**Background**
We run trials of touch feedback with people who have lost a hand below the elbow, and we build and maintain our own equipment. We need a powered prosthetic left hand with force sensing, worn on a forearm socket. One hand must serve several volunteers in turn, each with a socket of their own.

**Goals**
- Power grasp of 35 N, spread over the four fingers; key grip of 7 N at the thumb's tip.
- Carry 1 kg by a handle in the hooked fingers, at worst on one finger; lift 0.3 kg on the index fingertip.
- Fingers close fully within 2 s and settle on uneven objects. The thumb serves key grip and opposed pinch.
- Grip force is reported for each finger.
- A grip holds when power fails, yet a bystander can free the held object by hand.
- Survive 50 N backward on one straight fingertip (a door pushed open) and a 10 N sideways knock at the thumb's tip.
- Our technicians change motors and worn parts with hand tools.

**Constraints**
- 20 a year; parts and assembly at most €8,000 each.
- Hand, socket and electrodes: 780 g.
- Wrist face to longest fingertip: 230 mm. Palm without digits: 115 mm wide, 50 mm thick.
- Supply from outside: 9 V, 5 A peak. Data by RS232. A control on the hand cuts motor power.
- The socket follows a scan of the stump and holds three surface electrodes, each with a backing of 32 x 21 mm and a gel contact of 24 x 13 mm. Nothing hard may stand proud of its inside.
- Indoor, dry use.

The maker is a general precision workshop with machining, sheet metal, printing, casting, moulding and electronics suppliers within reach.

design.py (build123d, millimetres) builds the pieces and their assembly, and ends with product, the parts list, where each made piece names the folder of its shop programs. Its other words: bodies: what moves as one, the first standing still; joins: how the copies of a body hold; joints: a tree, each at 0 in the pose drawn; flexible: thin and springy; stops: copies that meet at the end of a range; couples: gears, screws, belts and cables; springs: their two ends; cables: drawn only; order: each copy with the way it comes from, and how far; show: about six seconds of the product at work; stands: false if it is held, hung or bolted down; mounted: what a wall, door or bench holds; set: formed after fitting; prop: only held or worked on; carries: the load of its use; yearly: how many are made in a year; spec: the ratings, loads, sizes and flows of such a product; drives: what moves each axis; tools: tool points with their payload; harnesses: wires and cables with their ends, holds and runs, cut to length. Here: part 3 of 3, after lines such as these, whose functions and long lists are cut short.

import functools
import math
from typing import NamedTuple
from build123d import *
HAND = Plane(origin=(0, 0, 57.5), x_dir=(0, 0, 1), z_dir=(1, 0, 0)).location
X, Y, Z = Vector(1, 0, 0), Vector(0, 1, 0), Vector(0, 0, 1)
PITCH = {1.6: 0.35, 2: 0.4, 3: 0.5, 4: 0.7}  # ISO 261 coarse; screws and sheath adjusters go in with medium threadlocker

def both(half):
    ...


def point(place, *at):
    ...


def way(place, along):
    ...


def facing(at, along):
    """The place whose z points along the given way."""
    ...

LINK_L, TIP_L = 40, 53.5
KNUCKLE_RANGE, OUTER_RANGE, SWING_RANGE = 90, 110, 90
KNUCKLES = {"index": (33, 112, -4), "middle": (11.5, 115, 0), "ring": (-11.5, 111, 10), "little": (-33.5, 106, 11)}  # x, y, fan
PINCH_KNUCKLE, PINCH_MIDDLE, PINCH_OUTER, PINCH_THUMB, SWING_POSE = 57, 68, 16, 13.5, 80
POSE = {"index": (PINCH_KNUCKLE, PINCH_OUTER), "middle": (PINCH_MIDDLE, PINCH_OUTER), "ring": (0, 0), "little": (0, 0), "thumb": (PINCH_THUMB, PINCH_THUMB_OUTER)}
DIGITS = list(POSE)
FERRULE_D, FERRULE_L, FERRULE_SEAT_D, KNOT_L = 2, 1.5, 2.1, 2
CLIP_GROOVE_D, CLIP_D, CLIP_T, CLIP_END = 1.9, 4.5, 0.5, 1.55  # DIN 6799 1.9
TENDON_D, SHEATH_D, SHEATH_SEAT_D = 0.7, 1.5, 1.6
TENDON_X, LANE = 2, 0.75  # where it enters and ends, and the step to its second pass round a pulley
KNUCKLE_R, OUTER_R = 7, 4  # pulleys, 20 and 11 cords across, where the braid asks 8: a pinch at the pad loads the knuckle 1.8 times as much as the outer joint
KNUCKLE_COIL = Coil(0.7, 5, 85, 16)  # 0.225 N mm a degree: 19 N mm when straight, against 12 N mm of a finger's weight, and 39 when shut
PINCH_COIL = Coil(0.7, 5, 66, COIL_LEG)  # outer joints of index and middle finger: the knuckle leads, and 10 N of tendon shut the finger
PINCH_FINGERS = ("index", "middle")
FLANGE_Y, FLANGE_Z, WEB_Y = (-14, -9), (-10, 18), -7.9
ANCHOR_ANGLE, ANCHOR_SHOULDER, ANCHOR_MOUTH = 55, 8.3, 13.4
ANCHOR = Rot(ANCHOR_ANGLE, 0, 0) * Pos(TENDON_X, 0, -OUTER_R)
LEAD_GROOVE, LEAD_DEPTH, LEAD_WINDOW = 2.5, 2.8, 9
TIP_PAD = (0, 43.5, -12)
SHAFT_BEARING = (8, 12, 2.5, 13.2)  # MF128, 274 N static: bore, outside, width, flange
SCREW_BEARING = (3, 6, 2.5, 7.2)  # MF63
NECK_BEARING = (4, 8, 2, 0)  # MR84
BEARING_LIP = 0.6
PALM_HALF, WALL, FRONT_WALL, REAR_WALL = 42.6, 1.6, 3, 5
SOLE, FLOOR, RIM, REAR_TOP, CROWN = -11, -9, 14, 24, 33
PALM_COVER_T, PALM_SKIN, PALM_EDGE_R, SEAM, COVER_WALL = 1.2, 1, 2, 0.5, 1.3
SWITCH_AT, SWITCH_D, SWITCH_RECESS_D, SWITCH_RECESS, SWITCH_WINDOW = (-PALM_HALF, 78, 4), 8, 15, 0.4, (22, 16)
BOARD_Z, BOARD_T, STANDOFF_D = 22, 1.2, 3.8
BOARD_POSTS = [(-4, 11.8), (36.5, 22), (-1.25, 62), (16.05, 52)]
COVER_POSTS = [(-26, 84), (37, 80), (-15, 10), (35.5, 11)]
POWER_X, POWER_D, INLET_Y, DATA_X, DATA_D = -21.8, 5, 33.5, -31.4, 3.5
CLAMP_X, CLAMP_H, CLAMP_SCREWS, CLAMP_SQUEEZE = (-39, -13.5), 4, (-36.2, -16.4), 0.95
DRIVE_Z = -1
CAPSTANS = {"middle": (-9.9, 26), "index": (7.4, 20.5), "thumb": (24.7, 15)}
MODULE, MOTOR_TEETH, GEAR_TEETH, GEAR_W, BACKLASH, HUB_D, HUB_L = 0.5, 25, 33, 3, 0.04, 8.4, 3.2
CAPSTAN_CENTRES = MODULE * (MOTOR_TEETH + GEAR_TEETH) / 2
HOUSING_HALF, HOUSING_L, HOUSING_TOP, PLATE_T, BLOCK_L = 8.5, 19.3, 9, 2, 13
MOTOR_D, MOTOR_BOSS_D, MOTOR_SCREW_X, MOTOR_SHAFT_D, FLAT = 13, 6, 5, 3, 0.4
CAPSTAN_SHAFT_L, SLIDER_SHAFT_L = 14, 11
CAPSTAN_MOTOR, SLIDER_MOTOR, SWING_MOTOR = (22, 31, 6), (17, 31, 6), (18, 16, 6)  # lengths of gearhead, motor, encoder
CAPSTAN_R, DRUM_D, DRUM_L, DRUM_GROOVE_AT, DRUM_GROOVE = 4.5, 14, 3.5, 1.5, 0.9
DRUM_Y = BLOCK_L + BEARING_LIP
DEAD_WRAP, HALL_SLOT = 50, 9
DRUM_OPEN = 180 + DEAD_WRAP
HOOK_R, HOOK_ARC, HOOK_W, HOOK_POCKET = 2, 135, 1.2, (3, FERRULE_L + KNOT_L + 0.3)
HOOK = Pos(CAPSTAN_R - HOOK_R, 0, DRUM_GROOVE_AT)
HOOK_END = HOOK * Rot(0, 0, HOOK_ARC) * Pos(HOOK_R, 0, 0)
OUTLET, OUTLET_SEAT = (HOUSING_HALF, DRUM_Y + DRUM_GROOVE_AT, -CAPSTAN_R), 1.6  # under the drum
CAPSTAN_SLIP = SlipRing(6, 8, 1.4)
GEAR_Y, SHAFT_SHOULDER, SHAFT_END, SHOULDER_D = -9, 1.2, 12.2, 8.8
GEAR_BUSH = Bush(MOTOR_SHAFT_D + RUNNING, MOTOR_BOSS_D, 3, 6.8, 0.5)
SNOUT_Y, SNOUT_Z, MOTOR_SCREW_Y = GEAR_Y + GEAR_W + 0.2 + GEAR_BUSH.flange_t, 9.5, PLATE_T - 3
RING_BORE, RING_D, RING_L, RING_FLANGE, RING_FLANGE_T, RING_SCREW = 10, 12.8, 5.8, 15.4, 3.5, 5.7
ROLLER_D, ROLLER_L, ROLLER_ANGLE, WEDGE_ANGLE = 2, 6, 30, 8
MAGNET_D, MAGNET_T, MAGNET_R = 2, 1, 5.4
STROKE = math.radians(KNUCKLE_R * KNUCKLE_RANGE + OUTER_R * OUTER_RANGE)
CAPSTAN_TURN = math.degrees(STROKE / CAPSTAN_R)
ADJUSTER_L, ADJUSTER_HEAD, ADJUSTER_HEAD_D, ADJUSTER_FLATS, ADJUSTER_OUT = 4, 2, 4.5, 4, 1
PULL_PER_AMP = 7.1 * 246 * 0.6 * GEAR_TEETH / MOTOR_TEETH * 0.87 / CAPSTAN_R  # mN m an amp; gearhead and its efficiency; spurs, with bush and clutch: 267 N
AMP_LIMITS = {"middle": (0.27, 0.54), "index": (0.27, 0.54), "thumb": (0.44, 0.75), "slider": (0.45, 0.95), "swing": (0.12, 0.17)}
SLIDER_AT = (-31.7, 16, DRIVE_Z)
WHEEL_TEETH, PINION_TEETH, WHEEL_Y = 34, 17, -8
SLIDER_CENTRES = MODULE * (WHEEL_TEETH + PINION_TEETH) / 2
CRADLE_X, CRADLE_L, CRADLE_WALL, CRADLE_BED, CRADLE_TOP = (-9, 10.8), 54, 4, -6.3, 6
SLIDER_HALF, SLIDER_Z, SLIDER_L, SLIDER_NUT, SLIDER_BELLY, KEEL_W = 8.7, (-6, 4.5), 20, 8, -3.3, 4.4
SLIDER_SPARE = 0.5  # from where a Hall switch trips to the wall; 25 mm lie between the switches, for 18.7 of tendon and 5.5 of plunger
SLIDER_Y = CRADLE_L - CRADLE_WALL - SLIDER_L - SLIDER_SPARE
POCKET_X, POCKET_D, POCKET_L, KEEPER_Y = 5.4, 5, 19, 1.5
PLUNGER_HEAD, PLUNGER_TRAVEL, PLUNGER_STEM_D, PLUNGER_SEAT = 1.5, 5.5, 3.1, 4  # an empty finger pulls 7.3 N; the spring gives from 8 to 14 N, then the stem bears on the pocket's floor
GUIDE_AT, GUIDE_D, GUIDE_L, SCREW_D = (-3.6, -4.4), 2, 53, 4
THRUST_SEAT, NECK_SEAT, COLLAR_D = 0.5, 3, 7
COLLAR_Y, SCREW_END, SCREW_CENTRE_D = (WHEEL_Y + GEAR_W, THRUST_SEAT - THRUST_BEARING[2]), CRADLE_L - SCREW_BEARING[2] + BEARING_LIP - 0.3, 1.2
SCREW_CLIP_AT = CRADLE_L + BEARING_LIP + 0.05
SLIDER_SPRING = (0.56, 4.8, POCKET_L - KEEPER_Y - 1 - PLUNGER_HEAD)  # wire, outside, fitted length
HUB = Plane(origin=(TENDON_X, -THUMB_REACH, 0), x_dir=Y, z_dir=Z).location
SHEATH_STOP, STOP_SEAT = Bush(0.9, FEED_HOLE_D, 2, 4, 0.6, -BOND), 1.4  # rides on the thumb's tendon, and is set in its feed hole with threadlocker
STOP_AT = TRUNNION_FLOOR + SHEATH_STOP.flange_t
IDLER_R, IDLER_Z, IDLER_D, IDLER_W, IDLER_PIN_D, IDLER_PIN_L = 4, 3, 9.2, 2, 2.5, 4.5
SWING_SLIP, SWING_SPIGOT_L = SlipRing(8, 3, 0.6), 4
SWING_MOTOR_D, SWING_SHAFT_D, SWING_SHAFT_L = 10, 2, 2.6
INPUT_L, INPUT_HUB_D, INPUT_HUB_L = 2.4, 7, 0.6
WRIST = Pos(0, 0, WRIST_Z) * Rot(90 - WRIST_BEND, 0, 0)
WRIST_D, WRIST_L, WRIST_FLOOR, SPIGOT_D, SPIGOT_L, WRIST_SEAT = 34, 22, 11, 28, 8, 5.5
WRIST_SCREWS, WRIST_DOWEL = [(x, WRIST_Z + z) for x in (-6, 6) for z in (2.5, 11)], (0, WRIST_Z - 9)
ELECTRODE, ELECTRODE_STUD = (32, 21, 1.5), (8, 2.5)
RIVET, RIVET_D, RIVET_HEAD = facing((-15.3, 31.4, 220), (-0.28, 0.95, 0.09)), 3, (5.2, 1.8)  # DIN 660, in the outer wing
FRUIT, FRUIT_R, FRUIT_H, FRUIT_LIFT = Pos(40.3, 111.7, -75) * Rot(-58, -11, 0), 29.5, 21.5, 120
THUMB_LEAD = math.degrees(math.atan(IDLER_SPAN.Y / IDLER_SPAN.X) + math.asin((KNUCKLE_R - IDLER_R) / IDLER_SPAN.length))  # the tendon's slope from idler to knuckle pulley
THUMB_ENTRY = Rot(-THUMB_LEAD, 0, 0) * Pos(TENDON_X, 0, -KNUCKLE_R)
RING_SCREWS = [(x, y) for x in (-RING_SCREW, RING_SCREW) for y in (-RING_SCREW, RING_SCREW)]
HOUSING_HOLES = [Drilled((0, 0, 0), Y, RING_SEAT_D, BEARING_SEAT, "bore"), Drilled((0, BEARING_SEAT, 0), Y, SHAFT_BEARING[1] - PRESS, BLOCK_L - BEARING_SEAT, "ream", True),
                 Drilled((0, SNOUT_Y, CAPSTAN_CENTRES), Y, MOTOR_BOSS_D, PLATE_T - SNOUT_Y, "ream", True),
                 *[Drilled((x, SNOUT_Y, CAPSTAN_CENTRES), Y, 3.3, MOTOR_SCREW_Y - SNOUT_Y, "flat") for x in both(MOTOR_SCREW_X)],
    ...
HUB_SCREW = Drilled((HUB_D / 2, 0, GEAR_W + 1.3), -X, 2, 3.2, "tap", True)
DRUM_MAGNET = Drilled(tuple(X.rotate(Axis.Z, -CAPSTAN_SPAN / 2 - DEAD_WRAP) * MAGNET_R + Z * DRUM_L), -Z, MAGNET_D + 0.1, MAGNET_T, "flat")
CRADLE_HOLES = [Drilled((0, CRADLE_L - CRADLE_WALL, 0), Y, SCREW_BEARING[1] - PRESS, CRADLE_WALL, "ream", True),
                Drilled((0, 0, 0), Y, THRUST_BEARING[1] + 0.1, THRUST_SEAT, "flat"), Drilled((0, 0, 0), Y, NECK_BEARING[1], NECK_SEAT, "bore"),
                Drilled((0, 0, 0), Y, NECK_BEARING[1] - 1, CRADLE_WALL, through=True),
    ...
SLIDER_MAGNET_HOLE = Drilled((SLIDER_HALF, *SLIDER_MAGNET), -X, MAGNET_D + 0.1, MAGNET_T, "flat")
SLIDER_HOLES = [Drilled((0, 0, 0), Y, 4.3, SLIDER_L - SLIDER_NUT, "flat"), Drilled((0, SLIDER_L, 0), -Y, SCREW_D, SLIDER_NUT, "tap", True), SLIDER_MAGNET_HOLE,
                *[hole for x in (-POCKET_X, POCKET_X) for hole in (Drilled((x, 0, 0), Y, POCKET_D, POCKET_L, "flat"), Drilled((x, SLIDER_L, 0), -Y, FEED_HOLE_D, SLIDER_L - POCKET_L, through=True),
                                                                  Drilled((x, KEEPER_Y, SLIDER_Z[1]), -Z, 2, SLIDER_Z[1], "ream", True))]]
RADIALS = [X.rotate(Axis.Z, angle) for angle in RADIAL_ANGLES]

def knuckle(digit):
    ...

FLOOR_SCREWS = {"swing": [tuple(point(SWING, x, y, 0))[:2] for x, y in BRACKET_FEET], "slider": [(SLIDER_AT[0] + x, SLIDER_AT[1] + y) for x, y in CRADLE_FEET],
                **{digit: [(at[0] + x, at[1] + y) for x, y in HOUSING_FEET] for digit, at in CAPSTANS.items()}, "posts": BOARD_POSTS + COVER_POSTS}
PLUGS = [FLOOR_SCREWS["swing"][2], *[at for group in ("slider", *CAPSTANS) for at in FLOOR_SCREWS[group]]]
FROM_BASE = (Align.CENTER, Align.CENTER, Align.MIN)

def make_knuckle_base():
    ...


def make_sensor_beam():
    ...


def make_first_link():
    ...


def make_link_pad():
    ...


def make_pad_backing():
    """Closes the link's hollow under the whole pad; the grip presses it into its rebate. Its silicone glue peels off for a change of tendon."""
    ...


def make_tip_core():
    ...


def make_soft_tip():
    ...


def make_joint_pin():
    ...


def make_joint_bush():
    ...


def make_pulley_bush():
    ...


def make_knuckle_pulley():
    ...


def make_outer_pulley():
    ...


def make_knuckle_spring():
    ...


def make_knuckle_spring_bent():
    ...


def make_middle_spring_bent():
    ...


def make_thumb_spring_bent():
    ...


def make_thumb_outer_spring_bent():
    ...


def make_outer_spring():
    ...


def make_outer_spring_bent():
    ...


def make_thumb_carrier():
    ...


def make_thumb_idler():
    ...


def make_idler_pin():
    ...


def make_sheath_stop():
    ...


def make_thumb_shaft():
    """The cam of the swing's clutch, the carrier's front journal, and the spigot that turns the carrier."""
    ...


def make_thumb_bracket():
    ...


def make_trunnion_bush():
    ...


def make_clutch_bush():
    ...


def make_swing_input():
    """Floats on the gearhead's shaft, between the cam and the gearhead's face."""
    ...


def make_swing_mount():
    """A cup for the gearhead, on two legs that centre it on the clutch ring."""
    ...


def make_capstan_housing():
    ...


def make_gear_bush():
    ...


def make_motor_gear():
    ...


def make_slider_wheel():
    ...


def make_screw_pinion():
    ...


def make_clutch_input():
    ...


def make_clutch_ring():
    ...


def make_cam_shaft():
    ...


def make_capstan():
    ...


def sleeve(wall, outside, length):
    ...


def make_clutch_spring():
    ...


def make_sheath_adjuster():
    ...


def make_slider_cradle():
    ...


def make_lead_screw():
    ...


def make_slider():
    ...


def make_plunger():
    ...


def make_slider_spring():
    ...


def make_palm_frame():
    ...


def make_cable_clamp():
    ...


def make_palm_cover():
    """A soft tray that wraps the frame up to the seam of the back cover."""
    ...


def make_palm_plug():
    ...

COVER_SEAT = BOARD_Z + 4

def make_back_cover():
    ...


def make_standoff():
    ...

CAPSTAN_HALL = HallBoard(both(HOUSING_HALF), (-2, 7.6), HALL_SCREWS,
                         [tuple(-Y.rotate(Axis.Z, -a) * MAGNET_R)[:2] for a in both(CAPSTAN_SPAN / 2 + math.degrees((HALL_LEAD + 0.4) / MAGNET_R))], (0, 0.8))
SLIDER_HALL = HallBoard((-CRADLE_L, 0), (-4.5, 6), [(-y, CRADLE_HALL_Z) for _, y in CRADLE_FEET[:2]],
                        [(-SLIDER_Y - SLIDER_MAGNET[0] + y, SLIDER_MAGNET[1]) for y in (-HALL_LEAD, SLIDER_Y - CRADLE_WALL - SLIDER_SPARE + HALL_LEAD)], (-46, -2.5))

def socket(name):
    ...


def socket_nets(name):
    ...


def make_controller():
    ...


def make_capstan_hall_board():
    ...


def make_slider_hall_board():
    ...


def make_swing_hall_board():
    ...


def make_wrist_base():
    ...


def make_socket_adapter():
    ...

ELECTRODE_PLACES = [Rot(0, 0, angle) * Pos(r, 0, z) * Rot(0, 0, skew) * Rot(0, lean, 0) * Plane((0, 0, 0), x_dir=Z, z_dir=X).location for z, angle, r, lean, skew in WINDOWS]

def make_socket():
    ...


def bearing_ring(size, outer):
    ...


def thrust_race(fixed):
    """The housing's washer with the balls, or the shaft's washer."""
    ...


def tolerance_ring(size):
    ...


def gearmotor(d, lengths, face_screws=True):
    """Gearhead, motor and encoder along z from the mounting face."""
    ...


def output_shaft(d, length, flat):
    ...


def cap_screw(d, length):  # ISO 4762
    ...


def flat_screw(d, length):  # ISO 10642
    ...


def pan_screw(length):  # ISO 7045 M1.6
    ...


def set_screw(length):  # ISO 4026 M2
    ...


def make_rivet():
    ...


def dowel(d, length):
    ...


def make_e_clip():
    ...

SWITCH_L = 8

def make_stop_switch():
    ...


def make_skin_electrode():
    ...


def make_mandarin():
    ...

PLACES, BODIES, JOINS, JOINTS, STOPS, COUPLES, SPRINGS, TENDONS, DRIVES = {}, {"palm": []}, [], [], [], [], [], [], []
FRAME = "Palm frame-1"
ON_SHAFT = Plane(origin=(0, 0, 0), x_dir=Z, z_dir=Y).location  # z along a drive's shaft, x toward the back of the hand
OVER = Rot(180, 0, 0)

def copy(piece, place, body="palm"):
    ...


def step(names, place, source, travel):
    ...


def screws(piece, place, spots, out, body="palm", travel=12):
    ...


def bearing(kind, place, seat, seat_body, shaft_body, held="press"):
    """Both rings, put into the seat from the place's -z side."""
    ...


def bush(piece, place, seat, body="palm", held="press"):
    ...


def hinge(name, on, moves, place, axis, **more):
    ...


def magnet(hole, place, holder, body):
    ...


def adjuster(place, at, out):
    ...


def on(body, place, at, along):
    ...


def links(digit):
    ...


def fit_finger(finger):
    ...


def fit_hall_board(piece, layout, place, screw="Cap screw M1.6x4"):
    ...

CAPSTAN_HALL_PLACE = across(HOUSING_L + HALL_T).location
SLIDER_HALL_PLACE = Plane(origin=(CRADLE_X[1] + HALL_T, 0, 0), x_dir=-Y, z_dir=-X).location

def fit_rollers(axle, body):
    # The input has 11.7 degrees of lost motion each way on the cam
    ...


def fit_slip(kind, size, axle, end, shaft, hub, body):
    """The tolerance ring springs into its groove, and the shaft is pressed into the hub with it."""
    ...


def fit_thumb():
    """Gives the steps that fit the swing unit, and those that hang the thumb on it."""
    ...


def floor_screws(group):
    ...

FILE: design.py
def fit_motor(kind, gear_piece, name, unit, centres, plate, turn, seat):
    """A gearmotor on its plate (from the screws' heads to the gearhead) with the gear on its shaft: gives the motor's copies, the gear and the steps."""
    axle = unit * Pos(0, 0, centres) * ON_SHAFT
    turning = axle * Rot(0, 0, turn)
    motor = [copy(f"{kind} gearmotor", axle * Pos(0, 0, plate[1])), copy(f"{kind} gearmotor shaft", turning * Pos(0, 0, plate[1]), name)]
    gear = copy(gear_piece, turning * seat, name)
    hinge(name, "palm", name, axle, Z)
    return motor, gear, [step(motor, unit, Y, 20), screws("Cap screw M1.6x6", unit, [(x, plate[0], centres) for x in both(MOTOR_SCREW_X)], -Y), step(gear, unit, -Y, 12),
                         screws("Set screw M2x3", turning * seat, [(MOTOR_SHAFT_D / 2 - FLAT + 3, 0, HUB_SCREW.at[2])], X, name, 4)]


def tendon(digit, anchor, outlet):
    """From its ferrule in the drive through the sheath, once round each pulley, to its ferrule in the tip core."""
    (base, link, tip), link_body, tip_body = links(digit), f"{digit} link", f"{digit} tip"
    wrap = lambda body, place, *angles: [on(body, place * Rot(a, 0, 0), (TENDON_X + LANE * a / 360, 0, -KNUCKLE_R), Y) for a in angles]
    wrap_outer = lambda body, place, *angles: [on(body, place * Rot(a, 0, 0), (TENDON_X + LANE * (1 - a / 360), 0, -OUTER_R), Y) for a in angles]
    if digit == "thumb":
        root = "thumb carrier"
        entry = [on(root, base * HUB, (0, 0, z), -Z) for z in (STOP_AT, STOP_AT - STOP_SEAT)]
        lead = [*[on(body, base * HUB * Pos(IDLER_R, 0, IDLER_Z) * Rot(0, share * (THUMB_LEAD - 90), 0), (-IDLER_R, 0, 0), -Z) for body, share in ((root, 0), ("thumb idler", 0.5), (root, 1))],
                on(root, base * THUMB_ENTRY, (0, 0, 0), Y)]
    else:
        root = "palm"
        entry, lead = [on(root, base, (TENDON_X, y, -KNUCKLE_R), Y) for y in (FLANGE_Y[0] - FRONT_WALL, FLANGE_Y[0])], wrap(root, base, 0)
    turns = [*wrap(root, base, 45, 85), *wrap(link_body, link, 180), *wrap(f"{digit} pulley", link * Rot(-POSE[digit][1] * OUTER_R / KNUCKLE_R, 0, 0), 245, 315),
             *wrap(link_body, link, 360), *wrap_outer(link_body, link * Pos(0, LINK_L, 0), 0, 60, 120, 180, 240), *wrap_outer(tip_body, tip, 360)]
    sheath = [*outlet, *[on("palm", HAND, at, along) for at, along in SHEATH_WAYS[digit]], *entry]
    TENDONS.append({"d": SHEATH_D, "finish": "stainless steel", "through": sheath})
    TENDONS.append({"d": TENDON_D, "finish": "grey Dyneema cord",
                    "through": [*anchor, *sheath, *lead, *turns, *[on(tip_body, tip * ANCHOR, (0, y, 0), Y) for y in (0, ANCHOR_SHOULDER + FERRULE_L)]]})


# Places and headings of the sheaths between drive and digit, bent to a radius of five diameters or more
SHEATH_WAYS = {"middle": [((13.2, 58, -7.4), (0.02, 1, 0))], "index": [((28.8, 48, -8.4), (0.11, 1, -0.05)), ((30.4, 62, -8.8), (0.11, 1, 0))],
               "thumb": [((42.6, 30.2, -4.9), (1, 0.12, 0.22))], "ring": [((-15.5, 83.9, -4), (1, 0.1, -0.28))], "little": [((-32.2, 81.2, -3.9), (1, 0.46, -0.62))]}
PASSED = {"index": 0.87, "middle": 0.88, "ring": 0.78, "thumb": 0.77}  # the share of the pull left after bends of 99, 92, 177 and 139 degrees, and the thumb's idler


def knuckle_torques(digit, rated, peak):
    """From the pull at the drive, in newtons."""
    return {name: round(pull * PASSED[digit] * KNUCKLE_R / 1000, 3) for name, pull in (("rated", rated), ("peak", peak))}


def fit_capstan(digit):
    unit, body = HAND * Pos(*CAPSTANS[digit], DRIVE_Z), f"{digit} capstan"
    turn = DRUM_OPEN + (POSE[digit][0] * KNUCKLE_R + POSE[digit][1] * OUTER_R) / CAPSTAN_R
    still, axle = unit * ON_SHAFT, unit * ON_SHAFT * Rot(0, 0, turn)
    housing, ring = copy("Capstan housing", unit), copy("Clutch ring", still)
    shaft, drum, gear = copy("Cam shaft", axle, body), copy("Capstan", axle * Pos(0, 0, DRUM_Y), body), copy("Clutch input", axle * Pos(0, 0, GEAR_Y), body)
    hinge(body, "palm", body, axle, Z)
    ratio = GEAR_TEETH / MOTOR_TEETH
    motor, pinion, motor_steps = fit_motor("Capstan", "Motor gear", f"{digit} motor", unit, CAPSTAN_CENTRES, (MOTOR_SCREW_Y, PLATE_T),
                                           -turn * ratio % (360 / MOTOR_TEETH), Pos(0, 0, GEAR_Y + GEAR_W) * OVER)
    COUPLES.extend([{"follows": body, "drive": f"{digit} knuckle", "ratio": CAPSTAN_TURN / KNUCKLE_RANGE, "cable": True},
                    {"follows": f"{digit} motor", "drive": body, "ratio": -ratio, "between": [pinion, gear]}])
    # A finger closes with 72 N at the drum, and less its spring pinches with 5 N; the thumb closes with 117 N, for a key grip of 7.4 N.
    # The gearhead bears 89 N for good and 135 for a moment. Freeing the clutch, which is the brake, takes 1.14 times the closing torque at worst:
    # 0.37 and 0.6 N m, of the 0.65 and 0.9 that opening has, even with a warm winding.
    closing = AMP_LIMITS[digit][0] * PULL_PER_AMP
    DRIVES.append({"joint": f"{digit} knuckle", "by": motor, **knuckle_torques(digit, min(closing, 89), closing), "speed": 80, "brake": True})
    face, rim = axle * Pos(0, 0, DRUM_Y), (CAPSTAN_R, 0, OUTLET[1])
    ferrule = copy("Tendon ferrule", face * HOOK_END * facing((0, 0, 0), Y), body)
    wound = [on(body, face * HOOK_END, (0, FERRULE_L, 0), -Y), *[on(body, face * HOOK * Rot(0, 0, a), (HOOK_R, 0, 0), -Y) for a in (HOOK_ARC, HOOK_ARC / 2, 0)],
             on(body, axle * Rot(0, 0, -DEAD_WRAP / 3), rim, -Y), *[on("palm", still * Rot(0, 0, 180 + a), rim, -Y) for a in (DEAD_WRAP / 2, 0)]]
    tendon(digit, wound, [on("palm", unit * Pos(x, 0, 0), OUTLET, X) for x in (-OUTLET_SEAT, 0)])
    steps = [{"put": [housing]}, *[bearing("Shaft", still * seat, housing, "palm", body) for seat in (Pos(0, 0, SHAFT_SHOULDER), Pos(0, 0, DRUM_Y) * OVER)],
             bush("Gear bush", still * Pos(CAPSTAN_CENTRES, 0, SNOUT_Y - GEAR_BUSH.flange_t), housing),
             {"group": f"{digit} drum", "steps": [{"put": [drum]}, magnet(DRUM_MAGNET, face, drum, body)]}, step(f"@{digit} drum", unit, Y, 20),
             *fit_slip("Capstan", CAPSTAN_SLIP, axle, SHAFT_END, shaft, drum, body),
             step(ring, unit, -Y, 12), screws("Cap screw M1.6x6", still, [(x, y, -RING_FLANGE_T) for x, y in RING_SCREWS], -Z),
             *fit_rollers(axle, body), step(gear, unit, -Y, 10), step(copy("E-clip", axle * Pos(0, 0, GEAR_Y - 0.07 - CLIP_T), body), axle, -X, 5),
             *motor_steps, step(ferrule, unit, Y, 6), *fit_hall_board("Capstan Hall board", CAPSTAN_HALL, unit * CAPSTAN_HALL_PLACE)]
    return [{"group": f"{digit} drive", "steps": steps}, step(f"@{digit} drive", HAND, Z, 40), floor_screws(digit)]


def fit_slider():
    unit, body = HAND * Pos(SLIDER_AT), "lead screw"
    still, carriage, turn = unit * ON_SHAFT, unit * Pos(0, SLIDER_Y, 0), 90
    axle = still * Rot(0, 0, turn)
    cradle, screw, pinion = copy("Slider cradle", unit), copy("Lead screw", axle, body), copy("Screw pinion", axle * Pos(0, 0, WHEEL_Y), body)
    slider, guide = copy("Slider", carriage, "slider"), copy("Guide rod", unit * facing((GUIDE_AT[0], CRADLE_L - GUIDE_L, GUIDE_AT[1]), Y))
    races = [copy("Thrust bearing fixed", still * Pos(0, 0, COLLAR_Y[1])), copy("Thrust bearing turning", axle * Pos(0, 0, COLLAR_Y[1]), body)]
    pockets = [carriage * Pos(x, KEEPER_Y + 1, 0) * ON_SHAFT for x in both(POCKET_X)]
    springs = [copy("Slider spring", place * Pos(0, 0, PLUNGER_HEAD), "slider") for place in pockets]
    keepers = [copy("Dowel 2x4", carriage * Pos(x, KEEPER_Y, SLIDER_Z[1] - 4), "slider") for x in both(POCKET_X)]
    JOINS.extend([[guide, cradle, "glue"], [pinion, screw, "press"], *[[keeper, slider, "press"] for keeper in keepers]])
    hinge(body, "palm", body, axle, Z)
    JOINTS.append({"name": "slider", "type": "slide", "on": "palm", "moves": "slider", "at": carriage.position, "axis": way(unit, Y), "range": [CRADLE_WALL - SLIDER_Y, SLIDER_SPARE]})
    STOPS.extend({"joint": "slider", "at": end, "between": [slider, cradle]} for end in JOINTS[-1]["range"])
    ratio = PINION_TEETH / WHEEL_TEETH
    motor, wheel, motor_steps = fit_motor("Slider", "Slider wheel", "slider motor", unit, SLIDER_CENTRES, (0, CRADLE_WALL), 180 / WHEEL_TEETH - turn * ratio, Pos(0, 0, WHEEL_Y))
    # In free air the plungers rest and the springs close all four joints evenly
    COUPLES.extend([{"follows": "slider", "drive": "ring knuckle", "ratio": -STROKE / KNUCKLE_RANGE, "cable": True},
                    {"follows": "little knuckle", "drive": "slider", "ratio": -KNUCKLE_RANGE / STROKE, "cable": True},
                    *[{"follows": f"{finger} outer", "drive": "slider", "ratio": -OUTER_RANGE / STROKE, "cable": True} for finger in ("ring", "little")],
                    {"follows": body, "drive": "slider", "ratio": -360 / PITCH[SCREW_D], "between": [screw, slider]},
                    {"follows": "slider motor", "drive": body, "ratio": -ratio, "between": [wheel, pinion]}])
    # 3.2 mN m x 8 x 0.76 (gears) on a greased screw (friction 0.15, 26%) pull 46 N, and 100 N at 0.95 A; each finger has half. The screw is the brake.
    DRIVES.append({"joint": "ring knuckle", "by": motor, **knuckle_torques("ring", 23, 50), "speed": 60, "brake": True})
    # Each tendon is fed back through wall, slider and spring; its slit plunger is hung on behind, and its slit adjuster put on in front
    loading = []
    for finger, x, pocket, spring, keeper in zip(("little", "ring"), both(POCKET_X), pockets, springs, keepers):
        name = f"{finger} plunger"
        plunger, ferrule = copy("Plunger", pocket * Rot(0, 0, 180), name), copy("Tendon ferrule", pocket * Pos(0, 0, PLUNGER_SEAT - FERRULE_L), name)
        JOINTS.append({"name": name, "type": "slide", "on": "slider", "moves": name, "at": pocket.position, "axis": way(unit, Y), "range": [0, PLUNGER_TRAVEL]})
        STOPS.extend([{"joint": name, "at": 0, "between": [plunger, keeper]}, {"joint": name, "at": PLUNGER_TRAVEL, "between": [plunger, slider]}])
        SPRINGS.append({"copy": spring, "from": [name, point(pocket, 0, 0, PLUNGER_HEAD)], "to": ["slider", point(pocket, 0, 0, PLUNGER_HEAD + SLIDER_SPRING[2])]})
        tendon(finger, [on(name, pocket, (0, 0, PLUNGER_SEAT - FERRULE_L), Z), on("slider", carriage, (x, SLIDER_L, 0), Y)],
               [on("palm", unit, (x, CRADLE_L + ADJUSTER_OUT + y, 0), Y) for y in (0.4, ADJUSTER_HEAD)])
        loading += [{"group": name, "steps": [{"put": [plunger]}, step(ferrule, unit, -Y, 6)]},
                    {"put": [f"@{name}"], "path": [way(unit, -Y) * 16, way(unit, Z) * 24]}, step(keeper, unit, Z, 20), adjuster(unit, (x, CRADLE_L, 0), Y)]
    steps = [{"put": [cradle]}, {"group": "slider", "steps": [{"put": [slider]}, step(springs, unit, -Y, 26), magnet(SLIDER_MAGNET_HOLE, carriage, slider, "slider")]},
             step("@slider", unit, Z, 26), step(guide, unit, Y, 56), bearing("Neck", still * Pos(0, 0, NECK_SEAT - NECK_BEARING[2]), cradle, "palm", body), step(races, unit, -Y, 6),
             {"group": body, "steps": [{"put": [screw]}, step(pinion, unit, -Y, 5)]}, step(f"@{body}", unit, -Y, 62),
             bearing("Screw", still * Pos(0, 0, CRADLE_L + BEARING_LIP) * OVER, cradle, "palm", body),
             step(copy("E-clip", still * Pos(0, 0, SCREW_CLIP_AT + 0.02) * Rot(0, 0, 180), body), unit, Z, 8), *loading, *motor_steps,
             *fit_hall_board("Slider Hall board", SLIDER_HALL, unit * SLIDER_HALL_PLACE, "Pan screw M1.6x3")]
    return [{"group": "slider drive", "steps": steps}, step("@slider drive", HAND, Z, 40), floor_screws("slider")]


def fit_hand():
    wrist = HAND * WRIST
    order = [{"put": [copy("Palm frame", HAND)]}]
    for finger in KNUCKLES:
        order += fit_finger(finger)
    swing_unit, thumb = fit_thumb()
    order += swing_unit + fit_slider()
    for digit in CAPSTANS:
        order += fit_capstan(digit)
    switch = copy("Stop switch", HAND * facing(Vector(SWITCH_AT) + X * SWITCH_RECESS, X))
    base, pin = copy("Wrist base", wrist), copy("Dowel 2x6", HAND * facing((WRIST_DOWEL[0], -3.4, WRIST_DOWEL[1]), Y))
    socket, adapter, sole = copy("Socket", wrist), copy("Socket adapter", wrist * Pos(0, 0, WRIST_L)), copy("Palm cover", HAND)
    plugs = [copy("Palm plug", HAND * Pos(x, y, SOLE - PALM_COVER_T)) for x, y in PLUGS]
    JOINS.extend([plug, sole, "press"] for plug in plugs)
    electrodes = [copy("Skin electrode", wrist * place) for place in ELECTRODE_PLACES]
    JOINS.extend([[switch, FRAME, "snap"], [pin, base, "press"], [adapter, socket, "glue"], [sole, FRAME, "glue"], *[[name, socket, "glue"] for name in electrodes]])
    fruit = copy("Mandarin", HAND * FRUIT, "fruit")
    JOINTS.append({"name": "fruit", "type": "slide", "on": "palm", "moves": "fruit", "at": (HAND * FRUIT).position, "axis": way(HAND, X), "range": [0, FRUIT_LIFT], "loose": True})
    return order + [
        step(switch, HAND, -X, 10), step([copy("Standoff", HAND * Pos(x, y, FLOOR)) for x, y in FLOOR_SCREWS["posts"]], HAND, Z, 35), floor_screws("posts"),
        step(sole, HAND, -Z, 28), step(plugs, HAND, -Z, 4), *thumb,
        step(copy("Controller", HAND * Pos(0, 0, BOARD_Z)), HAND, Z, 15), screws("Cap screw M2x6", HAND, [(x, y, BOARD_Z + BOARD_T) for x, y in BOARD_POSTS], Z),
        step(copy("Cable clamp", HAND * Pos(0, REAR_WALL / 2, REAR_TOP)), HAND, Z, 8), screws("Flat screw M2x8", HAND, [(x, REAR_WALL / 2, REAR_TOP + CLAMP_H) for x in CLAMP_SCREWS], Z),
        step(copy("Back cover", HAND), HAND, Z, 25), screws("Cap screw M2x8", HAND, [(x, y, COVER_SEAT) for x, y in COVER_POSTS], Z),
        {"group": "wrist", "steps": [{"put": [base]}, step(pin, HAND, Y, 6)]}, step("@wrist", HAND, -Y, 6),
        screws("Cap screw M3x10", HAND, [(x, -WRIST_SEAT, z) for x, z in WRIST_SCREWS], -Y, travel=32),
        {"group": "socket", "steps": [{"put": [socket]}, step(adapter, wrist, -Z, 16), step(copy("Rivet", wrist * RIVET), wrist * RIVET, Z, 8),
                                      *[step(name, wrist * place, Z, 12) for name, place in zip(electrodes, ELECTRODE_PLACES)]]},
        step("@socket", wrist, Z, 12), *[screws("Flat screw M3x8", wrist, [tuple(out * WRIST_D / 2 + Z * (WRIST_L - SPIGOT_L / 2))], out) for out in RADIALS],
        step(fruit, HAND, X, 60)]


ORDER = fit_hand()

# ---- Wiring: each way is a free length and the points that the fitter leads it by, in the hand's frame
CONTROLLER = "Controller-1"
LEAD_COLOURS = ("red", "black", "grey", "orange", "blue", "green", "orange", "grey", "yellow", "white")
DRIVE_WAYS = {  # from the plug to the motor, and to its Hall board
    "middle": ([36, (-21, 82, 22.5), (-20, 88, 17.5), (-15, 91.3, 14.5), (-11, 91, 13.5)], [62, (-21, 81, 20), (-19.5, 78, 7), (-13, 66, 1)]),
    "index": ([31, (0, 83, 22.5), (2, 89, 18), (6, 88, 14)], [68, (-1, 82, 20), (-1.3, 78, 7), (6, 64, 1)]),
    "thumb": ([26, (22, 82, 22.5), (24, 85, 17.5), (24.7, 81, 14)], [67, (18, 81, 20), (16, 73, 9.5), (20, 56, 4.5), (21, 46, 3)]),
    "slider": ([35, (-30, 61, 23), (-30.5, 66, 20), (-31, 75, 19.7), (-31.5, 79.5, 16)], [40, (-27, 61, 22), (-21, 61, 16), (-18, 61, 4), (-16.5, 62, -1)]),
    "swing": ([65, (32, 61.5, 22), (34.5, 66, 15), (33.5, 76, 9), (27, 82, 7), (18, 86, 9), (10, 88.5, 9.5)], [35, (32, 60.5, 21), (35, 57, 16), (36, 47, 17.5)])}
GAUGE_LEADS = {"index": 37, "middle": 39, "ring": 36, "little": 31}
STOP_WAY = [40, (-25.5, 62.5, 23), (-23, 66, 18), (-22.5, 73, 11), (-27, 78, 4.5)]
POWER_WAY = [170, (-23, -16, 28), (-26, -40, 42), (-31, -71, 58), (-42, -124, 83), (-49, -146, 94)]
DATA_WAY = [163, (-31, -20, 24), (-31, -45, 27), (-34, -70, 37), (-39, -94, 48), (-46, -125, 64), (-52, -148, 75)]
ELECTRODE_WAYS = [  # each point by its distance along the socket, its angle from the top and its radius
    {"black": [65, (174, 120, 50), (191, 119, 50), (209, 139, 52)],
     "green": [33, (174, 138, 49), (190, 150, 50)], "red": [55, (180, 132, 50), (212, 145, 50)]},
    {"black": [290, (150, -115, 48), (115, -60, 40), (102, 0, 36), (102, 66, 33), (105, 103, 36), (128, 123, 42), (151, 134, 50), (185, 155, 52)],
     "green": [240, (155, -110, 47), (125, -55, 39), (114, 5, 33), (117, 67, 33), (136, 92, 38), (146, 122, 42), (162, 155, 50)],
     "red": [300, (160, -108, 48), (135, -50, 41), (125, 10, 37), (132, 65, 38), (141, 95, 43), (168, 109, 52), (211, 131, 54), (240, 140, 52)]},
    {"black": [62, (186, 100, 51), (194, 120, 56), (212, 135, 57)], "green": [72, (198, 89, 47), (218, 91, 47), (232, 100, 48), (245, 113, 53)],
     "red": [68, (196, 97, 48), (213, 110, 52), (239, 119, 60)]}]


def run(start, way_there, end):
    length, *points = way_there
    return [start, length, *[point(HAND, at) for at in points], end]


def leads(name, place, at, out, row, pitch=0.8):
    return {"on": name, "by": "lead", "at": point(place, *at), "out": way(place, out), "row": way(place, row), "pitch": pitch}


def plug(name):
    return {"board": CONTROLLER, "ref": socket(name), "after": CONTROLLER, "keyed": "numbered sleeve"}


def place_of(name):
    piece, number = name.rsplit("-", 1)
    return PLACES[piece][int(number) - 1]


def drive_harness(drive, motor, length, hall):
    to_motor, to_hall = DRIVE_WAYS[drive]
    outlet = ((SWING_MOTOR_D / 2 - 0.3, 0, length - 3), X) if drive == "swing" else ((0, 0, length), Z)
    far = [*[("", f"motor.{pin}") for pin in range(1, 7)], ("", "hall.1"), ("", "hall.2"), (">OPEN", "hall.3"), (">SHUT", "hall.4")]
    return {"name": f"{drive} drive harness", "after": CONTROLLER,
            "ends": {"plug": plug(drive), "motor": leads(motor, place_of(motor), *outlet, Y),
                     "hall": {"board": hall, "ref": "J1", "by": "solder", "out": way(place_of(hall), -Z), "after": hall}},
            "runs": [run("plug", to_motor, "motor"), run("plug", to_hall, "hall")],
            "wires": [[net + renamed, f"plug.{pin}", to, f"AWG{30 if pin < 3 else 32} PTFE {colour}", 0.45 if pin < 3 else 0.01]
                      for pin, (net, (renamed, to), colour) in enumerate(zip(socket_nets(drive), far, LEAD_COLOURS), 1)]}


def gauge_harness(finger):
    base, name, number = knuckle(finger), f"{finger} gauge", DIGITS.index(finger) + 1
    groove = FLANGE_Y[0] + LEAD_DEPTH - 1.2
    return {"name": f"{name} lead", "after": f"@{finger} sensor",
            "ends": {"plug": plug(name), "gauge": leads(f"Strain gauge-{number}", HAND * base, (0, groove + 0.2, 1 - KNUCKLE_R), Z, X, 0.7)},
            "holds": {"dab": {"by": "glue", "on": f"Knuckle base-{number}", "at": point(HAND * base, 0, groove, LEAD_WINDOW - 1), "along": way(HAND, -Z)}},
            "runs": [{"via": run("plug", [GAUGE_LEADS[finger], *[point(base, 0, groove + y, z) for y, z in ((-7, 20), (-1, 17))]], "dab"), "cover": "white sleeve"},
                     ["dab", LEAD_WINDOW + KNUCKLE_R - 2, "gauge"]],
            "wires": [[net, f"plug.{pin}", f"gauge.{pin}", "AWG32 PTFE white", 0.002] for pin, net in enumerate(socket_nets(name), 1)]}


def stop_harness():
    switch = "Stop switch-1"
    return {"name": "stop lead", "after": CONTROLLER, "ends": {"plug": plug("stop"), "switch": leads(switch, place_of(switch), (0, 0, SWITCH_L), Z, X, 2.5)},
            "runs": [run("plug", STOP_WAY, "switch")], "wires": [[net, f"plug.{pin}", f"switch.{pin}", "AWG30 PTFE violet", 0.001] for pin, net in enumerate(socket_nets("stop"), 1)]}


def open_end(before, at):
    return {"by": "open", "at": point(HAND, at), "out": way(HAND, (Vector(before) - Vector(at)).normalized())}


def through_clamp(name, ref, x, way_out):
    return {"name": name, "after": CONTROLLER, "ends": {"plug": {"board": CONTROLLER, "ref": ref}, "outside": open_end(*way_out[-2:])},
            "holds": {"clamp": {"by": "Cable clamp-1", "at": point(HAND, x, REAR_WALL / 2, REAR_TOP), "along": way(HAND, -Y), "after": "Cable clamp-1"}}}


def electrode_harness(number, ways):
    name = f"Skin electrode-{number}"
    ways = {colour: [length, *[point(WRIST * Rot(0, 0, angle), r, 0, z) for z, angle, r in points]] for colour, (length, *points) in ways.items()}
    return {"name": f"electrode {number} leads", "after": "@socket",
            "ends": {"electrode": leads(name, place_of(name), (0, 0, ELECTRODE[2] + ELECTRODE_STUD[1]), Z, X, 2), **{colour: open_end(*points[-2:]) for colour, points in ways.items()}},
            "runs": [run("electrode", points[:-1], colour) for colour, points in ways.items()],
            "wires": [[f"EMG{number}_{net}", f"electrode.{pin}", f"{colour}.1", f"AWG26 silicone {colour}", 0] for pin, (colour, net) in enumerate(zip(ways, ("N", "REF", "P")), 1)]}


HARNESSES = [
    *[drive_harness(digit, f"Capstan gearmotor-{number}", sum(CAPSTAN_MOTOR), f"Capstan Hall board-{number}") for number, digit in enumerate(CAPSTANS, 1)],
    drive_harness("slider", "Slider gearmotor-1", sum(SLIDER_MOTOR), "Slider Hall board-1"), drive_harness("swing", "Swing gearmotor-1", sum(SWING_MOTOR), "Swing Hall board-1"),
    *map(gauge_harness, KNUCKLES), stop_harness(),
    {**through_clamp("power lead", "J12", POWER_X, POWER_WAY), "runs": [{"via": ["plug", 15, *run("clamp", POWER_WAY[:-1], "outside")], "cover": "braid"}],
     "wires": [["+9V", "plug.1", "outside.1", "0.75 mm2 silicone red", 2], ["GND", "plug.2", "outside.2", "0.75 mm2 silicone black", 2]]},
    {**through_clamp("data lead", "J11", DATA_X, DATA_WAY), "runs": [["plug", 20, *run("clamp", DATA_WAY[:-1], "outside")]],
     "cables": [{"kind": "3x0.14 black screened cable", "d": DATA_D, "from": "plug", "to": "outside",
                 "cores": [["TXD", "1", "1", "white", 0.01], ["RXD", "2", "2", "green", 0.01], ["GND", "3", "3", "brown", 0.01]]}]},
    *[electrode_harness(number, ways) for number, ways in enumerate(ELECTRODE_WAYS, 1)]]


def copies(piece, shape):
    return [place * shape for place in PLACES[piece]]


if __name__ == "__main__":
    assembly = Compound(children=[
        *copies("Palm frame", make_palm_frame()),  # Palm frame
        *copies("Knuckle base", make_knuckle_base()),  # Knuckle base
        *copies("Sensor beam", make_sensor_beam()),  # Sensor beam
        *copies("First link", make_first_link()),  # First link
        *copies("Tip core", make_tip_core()),  # Tip core
        *copies("Soft tip", make_soft_tip()),  # Soft tip
        *copies("Link pad", make_link_pad()),  # Link pad
        *copies("Pad backing", make_pad_backing()),  # Pad backing
        *copies("Knuckle pulley", make_knuckle_pulley()),  # Knuckle pulley
        *copies("Outer pulley", make_outer_pulley()),  # Outer pulley
        *copies("Pulley bush", make_pulley_bush()),  # Pulley bush
        *copies("Joint bush", make_joint_bush()),  # Joint bush
        *copies("Knuckle spring bent", make_knuckle_spring_bent()),  # Knuckle spring bent
        *copies("Middle spring bent", make_middle_spring_bent()),  # Middle spring bent
        *copies("Joint pin", make_joint_pin()),  # Joint pin
        *copies("E-clip", make_e_clip()),  # E-clip
        *copies("Outer spring bent", make_outer_spring_bent()),  # Outer spring bent
        *copies("Knuckle spring", make_knuckle_spring()),  # Knuckle spring
        *copies("Outer spring", make_outer_spring()),  # Outer spring
        *copies("Thumb bracket", make_thumb_bracket()),  # Thumb bracket
        *copies("Thumb carrier", make_thumb_carrier()),  # Thumb carrier
        *copies("Thumb shaft", make_thumb_shaft()),  # Thumb shaft
        *copies("Thumb idler", make_thumb_idler()),  # Thumb idler
        *copies("Idler pin", make_idler_pin()),  # Idler pin
        *copies("Sheath stop", make_sheath_stop()),  # Sheath stop
        *copies("Trunnion bush", make_trunnion_bush()),  # Trunnion bush
        *copies("Clutch bush", make_clutch_bush()),  # Clutch bush
        *copies("Swing input", make_swing_input()),  # Swing input
        *copies("Swing mount", make_swing_mount()),  # Swing mount
        *copies("Thumb spring bent", make_thumb_spring_bent()),  # Thumb spring bent
        *copies("Thumb outer spring bent", make_thumb_outer_spring_bent()),  # Thumb outer spring bent
        *copies("Swing Hall board", make_swing_hall_board()),  # Swing Hall board
        *copies("Slider cradle", make_slider_cradle()),  # Slider cradle
        *copies("Lead screw", make_lead_screw()),  # Lead screw
        *copies("Screw pinion", make_screw_pinion()),  # Screw pinion
        *copies("Slider", make_slider()),  # Slider
        *copies("Slider spring", make_slider_spring()),  # Slider spring
        *copies("Slider wheel", make_slider_wheel()),  # Slider wheel
        *copies("Plunger", make_plunger()),  # Plunger
        *copies("Sheath adjuster", make_sheath_adjuster()),  # Sheath adjuster
        *copies("Slider Hall board", make_slider_hall_board()),  # Slider Hall board

        *copies("Capstan housing", make_capstan_housing()),  # Capstan housing
        *copies("Clutch ring", make_clutch_ring()),  # Clutch ring
        *copies("Cam shaft", make_cam_shaft()),  # Cam shaft
        *copies("Capstan", make_capstan()),  # Capstan
        *copies("Clutch input", make_clutch_input()),  # Clutch input
        *copies("Clutch spring", make_clutch_spring()),  # Clutch spring
        *copies("Motor gear", make_motor_gear()),  # Motor gear
        *copies("Gear bush", make_gear_bush()),  # Gear bush
        *copies("Capstan Hall board", make_capstan_hall_board()),  # Capstan Hall board
        *copies("Stop switch", make_stop_switch()),  # Stop switch
        *copies("Wrist base", make_wrist_base()),  # Wrist base
        *copies("Socket", make_socket()),  # Socket
        *copies("Socket adapter", make_socket_adapter()),  # Socket adapter
        *copies("Palm cover", make_palm_cover()),  # Palm cover
        *copies("Palm plug", make_palm_plug()),  # Palm plug
        *copies("Skin electrode", make_skin_electrode()),  # Skin electrode
        *copies("Rivet", make_rivet()),  # Rivet
        *copies("Mandarin", make_mandarin()),  # Mandarin
        *copies("Standoff", make_standoff()),  # Standoff
        *copies("Controller", make_controller()),  # Controller
        *copies("Cable clamp", make_cable_clamp()),  # Cable clamp
        *copies("Back cover", make_back_cover()),  # Back cover
        *copies("Strain gauge", Box(3.6, 2.6, 0.2, align=FROM_BASE)),  # Strain gauge
        *copies("Tendon ferrule", sleeve((FERRULE_D - TENDON_D) / 2, FERRULE_D, FERRULE_L)),  # Tendon ferrule
        *copies("Swing gearmotor", gearmotor(SWING_MOTOR_D, SWING_MOTOR, False)),  # Swing gearmotor
        *copies("Swing gearmotor shaft", output_shaft(SWING_SHAFT_D, SWING_SHAFT_L, INPUT_L)),  # Swing gearmotor shaft
        *copies("Limit magnet", dowel(MAGNET_D, MAGNET_T)),  # Limit magnet
        *copies("Guide rod", dowel(GUIDE_D, GUIDE_L)),  # Guide rod
        *copies("Slider gearmotor", gearmotor(MOTOR_D, SLIDER_MOTOR)),  # Slider gearmotor
        *copies("Slider gearmotor shaft", output_shaft(MOTOR_SHAFT_D, SLIDER_SHAFT_L, 8)),  # Slider gearmotor shaft
        *copies("Clutch roller", dowel(ROLLER_D, ROLLER_L)),  # Clutch roller
        *copies("Capstan tolerance ring", tolerance_ring(CAPSTAN_SLIP)),  # Capstan tolerance ring
        *copies("Swing tolerance ring", tolerance_ring(SWING_SLIP)),  # Swing tolerance ring
        *copies("Capstan gearmotor", gearmotor(MOTOR_D, CAPSTAN_MOTOR)),  # Capstan gearmotor
        *copies("Capstan gearmotor shaft", output_shaft(MOTOR_SHAFT_D, CAPSTAN_SHAFT_L, 6)),  # Capstan gearmotor shaft
        *copies("Shaft bearing outer", bearing_ring(SHAFT_BEARING, True)),  # Shaft bearing outer
        *copies("Shaft bearing inner", bearing_ring(SHAFT_BEARING, False)),  # Shaft bearing inner
        *copies("Screw bearing outer", bearing_ring(SCREW_BEARING, True)),  # Screw bearing outer
        *copies("Screw bearing inner", bearing_ring(SCREW_BEARING, False)),  # Screw bearing inner
        *copies("Neck bearing outer", bearing_ring(NECK_BEARING, True)),  # Neck bearing outer
        *copies("Neck bearing inner", bearing_ring(NECK_BEARING, False)),  # Neck bearing inner
        *copies("Thrust bearing fixed", thrust_race(True)),  # Thrust bearing fixed
        *copies("Thrust bearing turning", thrust_race(False)),  # Thrust bearing turning
        *copies("Cap screw M1.6x4", cap_screw(1.6, 4)),  # Cap screw M1.6x4
        *copies("Cap screw M1.6x6", cap_screw(1.6, 6)),  # Cap screw M1.6x6
        *copies("Cap screw M1.6x12", cap_screw(1.6, 12)),  # Cap screw M1.6x12
        *copies("Cap screw M2x6", cap_screw(2, 6)),  # Cap screw M2x6
        *copies("Cap screw M2x8", cap_screw(2, 8)),  # Cap screw M2x8
        *copies("Cap screw M3x10", cap_screw(3, 10)),  # Cap screw M3x10
        *copies("Dowel 2x4", dowel(2, 4)),  # Dowel 2x4
        *copies("Dowel 2x6", dowel(2, 6)),  # Dowel 2x6
        *copies("Flat screw M2x5", flat_screw(2, 5)),  # Flat screw M2x5
        *copies("Flat screw M2x8", flat_screw(2, 8)),  # Flat screw M2x8
        *copies("Flat screw M3x8", flat_screw(3, 8)),  # Flat screw M3x8
        *copies("Pan screw M1.6x3", pan_screw(3)),  # Pan screw M1.6x3
        *copies("Set screw M2x3", set_screw(3)),  # Set screw M2x3
    ])


def made(material, finish, *names, **more):
    return {name: {"folder": name.lower().replace(" ", "_"), "material": material, "finish": finish, **more} for name in names}


def thread(d, start, end, male=False):
    return {"male": male, "d": d, "pitch": PITCH[d], "from": start, "to": end}


def bought_unit(names, what, grams, finish="stainless steel", **fixed):
    """The fixed and the turning part of one bought unit."""
    return {names[0]: {"bought": what, "material": "steel", "finish": finish, "grams": grams[0], **fixed},
            names[1]: {"bought": what, "material": "steel", "finish": "stainless steel", "grams": grams[1]}}


def tapped(holes):
    return [thread(hole.d, hole.at, Vector(hole.at) + hole.along * hole.depth) for hole in holes if hole.kind == "tap"]


FACE_THREADS = [thread(1.6, (0, y, 0), (0, y, 4)) for y in both(MOTOR_SCREW_X)]


def free_bend(share):
    """Knuckle and outer angle of index or middle finger in free air, where one tension holds both springs."""
    pull, lever = share * math.degrees(STROKE), OUTER_R / KNUCKLE_R
    lag = PINCH_COIL.preload - lever * KNUCKLE_COIL.preload
    first = min(pull / KNUCKLE_R, (pull + OUTER_R * lag) / (KNUCKLE_R + OUTER_R * lever), KNUCKLE_RANGE)
    return first, (pull - KNUCKLE_R * first) / OUTER_R


def grasp(first_two, last_two, thumb, swing):
    """Each drive's share of its stroke, and the thumb's swing."""
    return {**{f"{digit} {joint}": angle - drawn for digit in PINCH_FINGERS for joint, angle, drawn in zip(("knuckle", "outer"), free_bend(first_two), POSE[digit])},
            "ring knuckle": last_two * KNUCKLE_RANGE, "thumb knuckle": thumb * KNUCKLE_RANGE - PINCH_THUMB, "thumb swing": swing - SWING_POSE}


def load(name, newtons, along, at=(0, 0, 0)):
    return {"on": name, "newtons": newtons, "way": way(place_of(name), along), "at": point(place_of(name), at)}


FINGER_PADS = [f"Link pad-{number}" for number, _ in enumerate(KNUCKLES, 1)]


product = {
    "name": "Five-motor tendon hand with tension sensors, on its socket",
    "yearly": 20,
    "pieces": {
        **made("aluminium 7075-T6", "aluminium", "Knuckle base", "First link", "Tip core", "Thumb carrier", "Thumb bracket", "Swing mount", "Capstan", "Knuckle pulley", "Outer pulley"),
        **made("aluminium 7075-T6", "aluminium", "Capstan housing", threads=tapped(HOUSING_HOLES)),
        **made("aluminium 7075-T6", "aluminium", "Slider cradle", threads=tapped(CRADLE_HOLES)),
        **made("aluminium 6061-T6", "aluminium", "Palm frame", "Cable clamp", "Wrist base", "Socket adapter", "Standoff"),
        **made("stainless steel 303", "stainless steel", "Idler pin", "Screw pinion"),
        **made("aluminium 5052-H32", "aluminium", "Pad backing"),
        **made("stainless steel 420", "stainless steel", "Joint pin"),
        **made("stainless steel 303", "stainless steel", "Lead screw", threads=[thread(SCREW_D, (0, 0, CRADLE_WALL), (0, 0, CRADLE_L - 2), True)]),
        **made("brass C360", "brass", "Slider wheel", "Plunger", "Sheath stop"),
        **made("brass C360", "brass", "Sheath adjuster", threads=[thread(3, (0, 0, -1), (0, 0, -ADJUSTER_L), True)]),
        **made("phosphor bronze", "bronze", "Slider", threads=tapped(SLIDER_HOLES)),
        **made("phosphor bronze", "bronze", "Pulley bush", "Joint bush", "Gear bush", "Trunnion bush", "Clutch bush", "Thumb idler"),
        **made("alloy steel 42CrMo4", "blackened steel", "Motor gear", "Clutch input", "Swing input"),
        **made("bearing steel 100Cr6", "steel", "Clutch ring", "Cam shaft", "Thumb shaft"),
        **made("stainless spring steel 301", "stainless steel", "Sensor beam"),
        **made("stainless spring steel 301", "stainless steel", "Clutch spring", flexible=True),
        **made("spring steel", "zinc steel", "Knuckle spring", "Knuckle spring bent", "Middle spring bent", "Outer spring", "Outer spring bent", "Thumb spring bent", "Thumb outer spring bent"),
        **made("spring steel", "steel", "Slider spring"),
        **made("silicone", "#efece4 plastic", "Soft tip", "Link pad"),
        **made("silicone", "#e2ddd0 plastic", "Palm cover", "Palm plug"),
        **made("PA12", "#e2ddd0 plastic", "Back cover"),
        **made("PA12", "#d3a273 paint", "Socket"),
        **made("FR4", "green plastic", "Controller", "Capstan Hall board", "Slider Hall board", "Swing Hall board"),
        **bought_unit(("Capstan gearmotor", "Capstan gearmotor shaft"), "brushed DC motor 1331, 9 V 3 W, with 246:1 planetary gearbox and encoder",
                      (37, 1), "blackened steel", threads=FACE_THREADS),
        **bought_unit(("Slider gearmotor", "Slider gearmotor shaft"), "brushed DC motor 1331, 9 V 3 W, with 16:1 planetary gearbox and encoder",
                      (34, 1), "blackened steel", threads=FACE_THREADS),
        **bought_unit(("Swing gearmotor", "Swing gearmotor shaft"), "brushed DC motor 1016, 9 V 1 W, with 256:1 planetary gearbox and encoder", (17, 0.3), "blackened steel"),
        **bought_unit(("Shaft bearing outer", "Shaft bearing inner"), "open flanged ball bearing MF128, 8 x 12 x 2.5", (0.55, 0.3)),
        **bought_unit(("Screw bearing outer", "Screw bearing inner"), "flanged ball bearing MF63, 3 x 6 x 2.5", (0.25, 0.1)),
        **bought_unit(("Neck bearing outer", "Neck bearing inner"), "open ball bearing MR84, 4 x 8 x 2", (0.27, 0.12)),
        **bought_unit(("Thrust bearing fixed", "Thrust bearing turning"), "thrust ball bearing F4-10M, 4 x 10 x 4", (0.9, 0.5)),
        "Clutch roller": {"bought": "hardened bearing roller 2 x 6", "material": "steel", "finish": "steel", "grams": 0.15},
        **{f"{kind} tolerance ring": {"bought": f"split tolerance ring {size.bore} x {size.width}, torque limiter for {torque} N m", "material": "spring steel",
                                      "finish": "stainless steel", "grams": 0.15, "flexible": True} for kind, size, torque in (("Capstan", CAPSTAN_SLIP, 0.8), ("Swing", SWING_SLIP, 0.6))},
        "Tendon ferrule": {"bought": "brass stop bead 2 x 1.5 with a rounded bore, ahead of the tendon's knot", "material": "brass", "finish": "brass", "grams": 0.04},
        "Guide rod": {"bought": "hardened ground rod 2 x 53", "material": "steel", "finish": "steel", "grams": 1.3},
        "Strain gauge": {"bought": "foil strain gauge, half bridge 1000 ohm, with solder tabs", "material": "polyimide", "finish": "#c8842a plastic", "grams": 0.02},
        "Stop switch": {"bought": "snap-in latching push switch 8 mm, 24 V 0.5 A", "material": "PC", "finish": "#dfe3f0 plastic", "grams": 1.5},
        "Skin electrode": {"bought": "EMG surface electrode with leads", "material": "PVC", "finish": "white plastic", "grams": 3},
        "Mandarin": {"bought": "mandarin", "material": "fruit", "finish": "#f08010 plastic", "grams": 85, "prop": True},
        "Limit magnet": {"bought": "MAGNET 2x1"},
        "Rivet": {"bought": "round-head rivet DIN 660, 3 x 3", "material": "aluminium", "finish": "aluminium", "grams": 0.1, "set": True},
        "E-clip": {"bought": "DIN6799 1.9"},
        **{name: {"bought": name.replace(kind, standard)} for name in PLACES
           for kind, standard in (("Cap screw", "ISO4762"), ("Flat screw", "ISO10642"), ("Pan screw", "ISO7045"), ("Set screw", "ISO4026"), ("Dowel", "ISO2338")) if name.startswith(kind)},
    },
    "bodies": BODIES, "joins": JOINS, "joints": JOINTS, "stops": STOPS, "couples": COUPLES, "springs": SPRINGS, "drives": DRIVES,
    # +9V: 9 V, 5 A peak, from the outside medical supply by the power lead to J12.
    # VM: +9V through a 3 A fuse and the transistor that the stop switch (stop lead, J10) holds on; 1.55 A with all motors stalled at their limits, 2.95 A for a moment.
    # Each of the five bridges limits its own current, and has a resettable fuse that opens at 1 A or less, the rating of its plug.
    # +3V3: 0.11 A from the controller's regulator behind a 0.5 A fuse; processor, encoders, Hall switches, gauges and the RS232 port (data lead, J11).
    # Each motor, its encoder and its two Hall switches share one drive harness: middle J2, index J4, thumb J6, slider J8, swing J9.
    # EXCITE and RETURN: 3.3 V, 8 mA, each by one link from +3V3 and GND; only the four gauges and their common divider.
    # The fingers' gauge leads reach the amplifiers at J1, J3, J5 and J7. The thumb has no gauge: its pull is set by motor current, and read from the fingers that it opposes.
    # Clutches and lead screw lock without power. The skin electrodes go to an outside amplifier.
    "cables": TENDONS,
    "harnesses": HARNESSES,
    "order": ORDER,  # each digit goes on with its tendon and sheath hanging from it, and its drive is hooked on over the open palm
    # A handle hangs in the hooked fingers, at worst on one first link; a single fingertip lifts 0.3 kg
    "tools": [{"on": "Link pad-2", "at": place_of("Link pad-2").position, "payload_kg": 1}, {"on": "Soft tip-1", "at": point(place_of("Soft tip-1"), TIP_PAD), "payload_kg": 0.3}],
    "carries": [{"on": FINGER_PADS, "newtons": 10}],
    "show": [{"move": grasp(0, 0, 0, SWING_POSE), "seconds": 0.9}, {"move": {"fruit": FRUIT_LIFT}, "seconds": 0.4}, {"move": grasp(0, 0.9, 0, 10), "seconds": 1.4},
             {"move": grasp(0.7, 0.9, 0.3, 10), "seconds": 1.1}, {"move": grasp(0.9, 0.9, 0.3, 10), "seconds": 0.4}, {"move": grasp(0.7, 0.7, 0.3, 10), "seconds": 0.4},
             {"move": grasp(0, 0, 0, 10), "seconds": 1.1}, {"move": grasp(0, 0, 0, SWING_POSE), "seconds": 0.8},
             {"move": {"fruit": 0}, "seconds": 0.4}, {"move": dict.fromkeys(grasp(0, 0, 0, 0), 0), "seconds": 0.9}],
    "stands": False, "mounted": ["Socket-1"],  # the wearer's stump holds it
    "spec": {"grams": 780,
             "volts": 9,
             # Power grasp, key grip, a knock across the thumb, and a door pushed open with one straight finger
             "loads": [*[load(pad, 35 / len(FINGER_PADS), Z) for pad in FINGER_PADS], load("Soft tip-5", 7, Z, TIP_PAD), load("Soft tip-5", 10, X, TIP_PAD),
                       load("Soft tip-3", 50, Z, TIP_PAD)]},
}
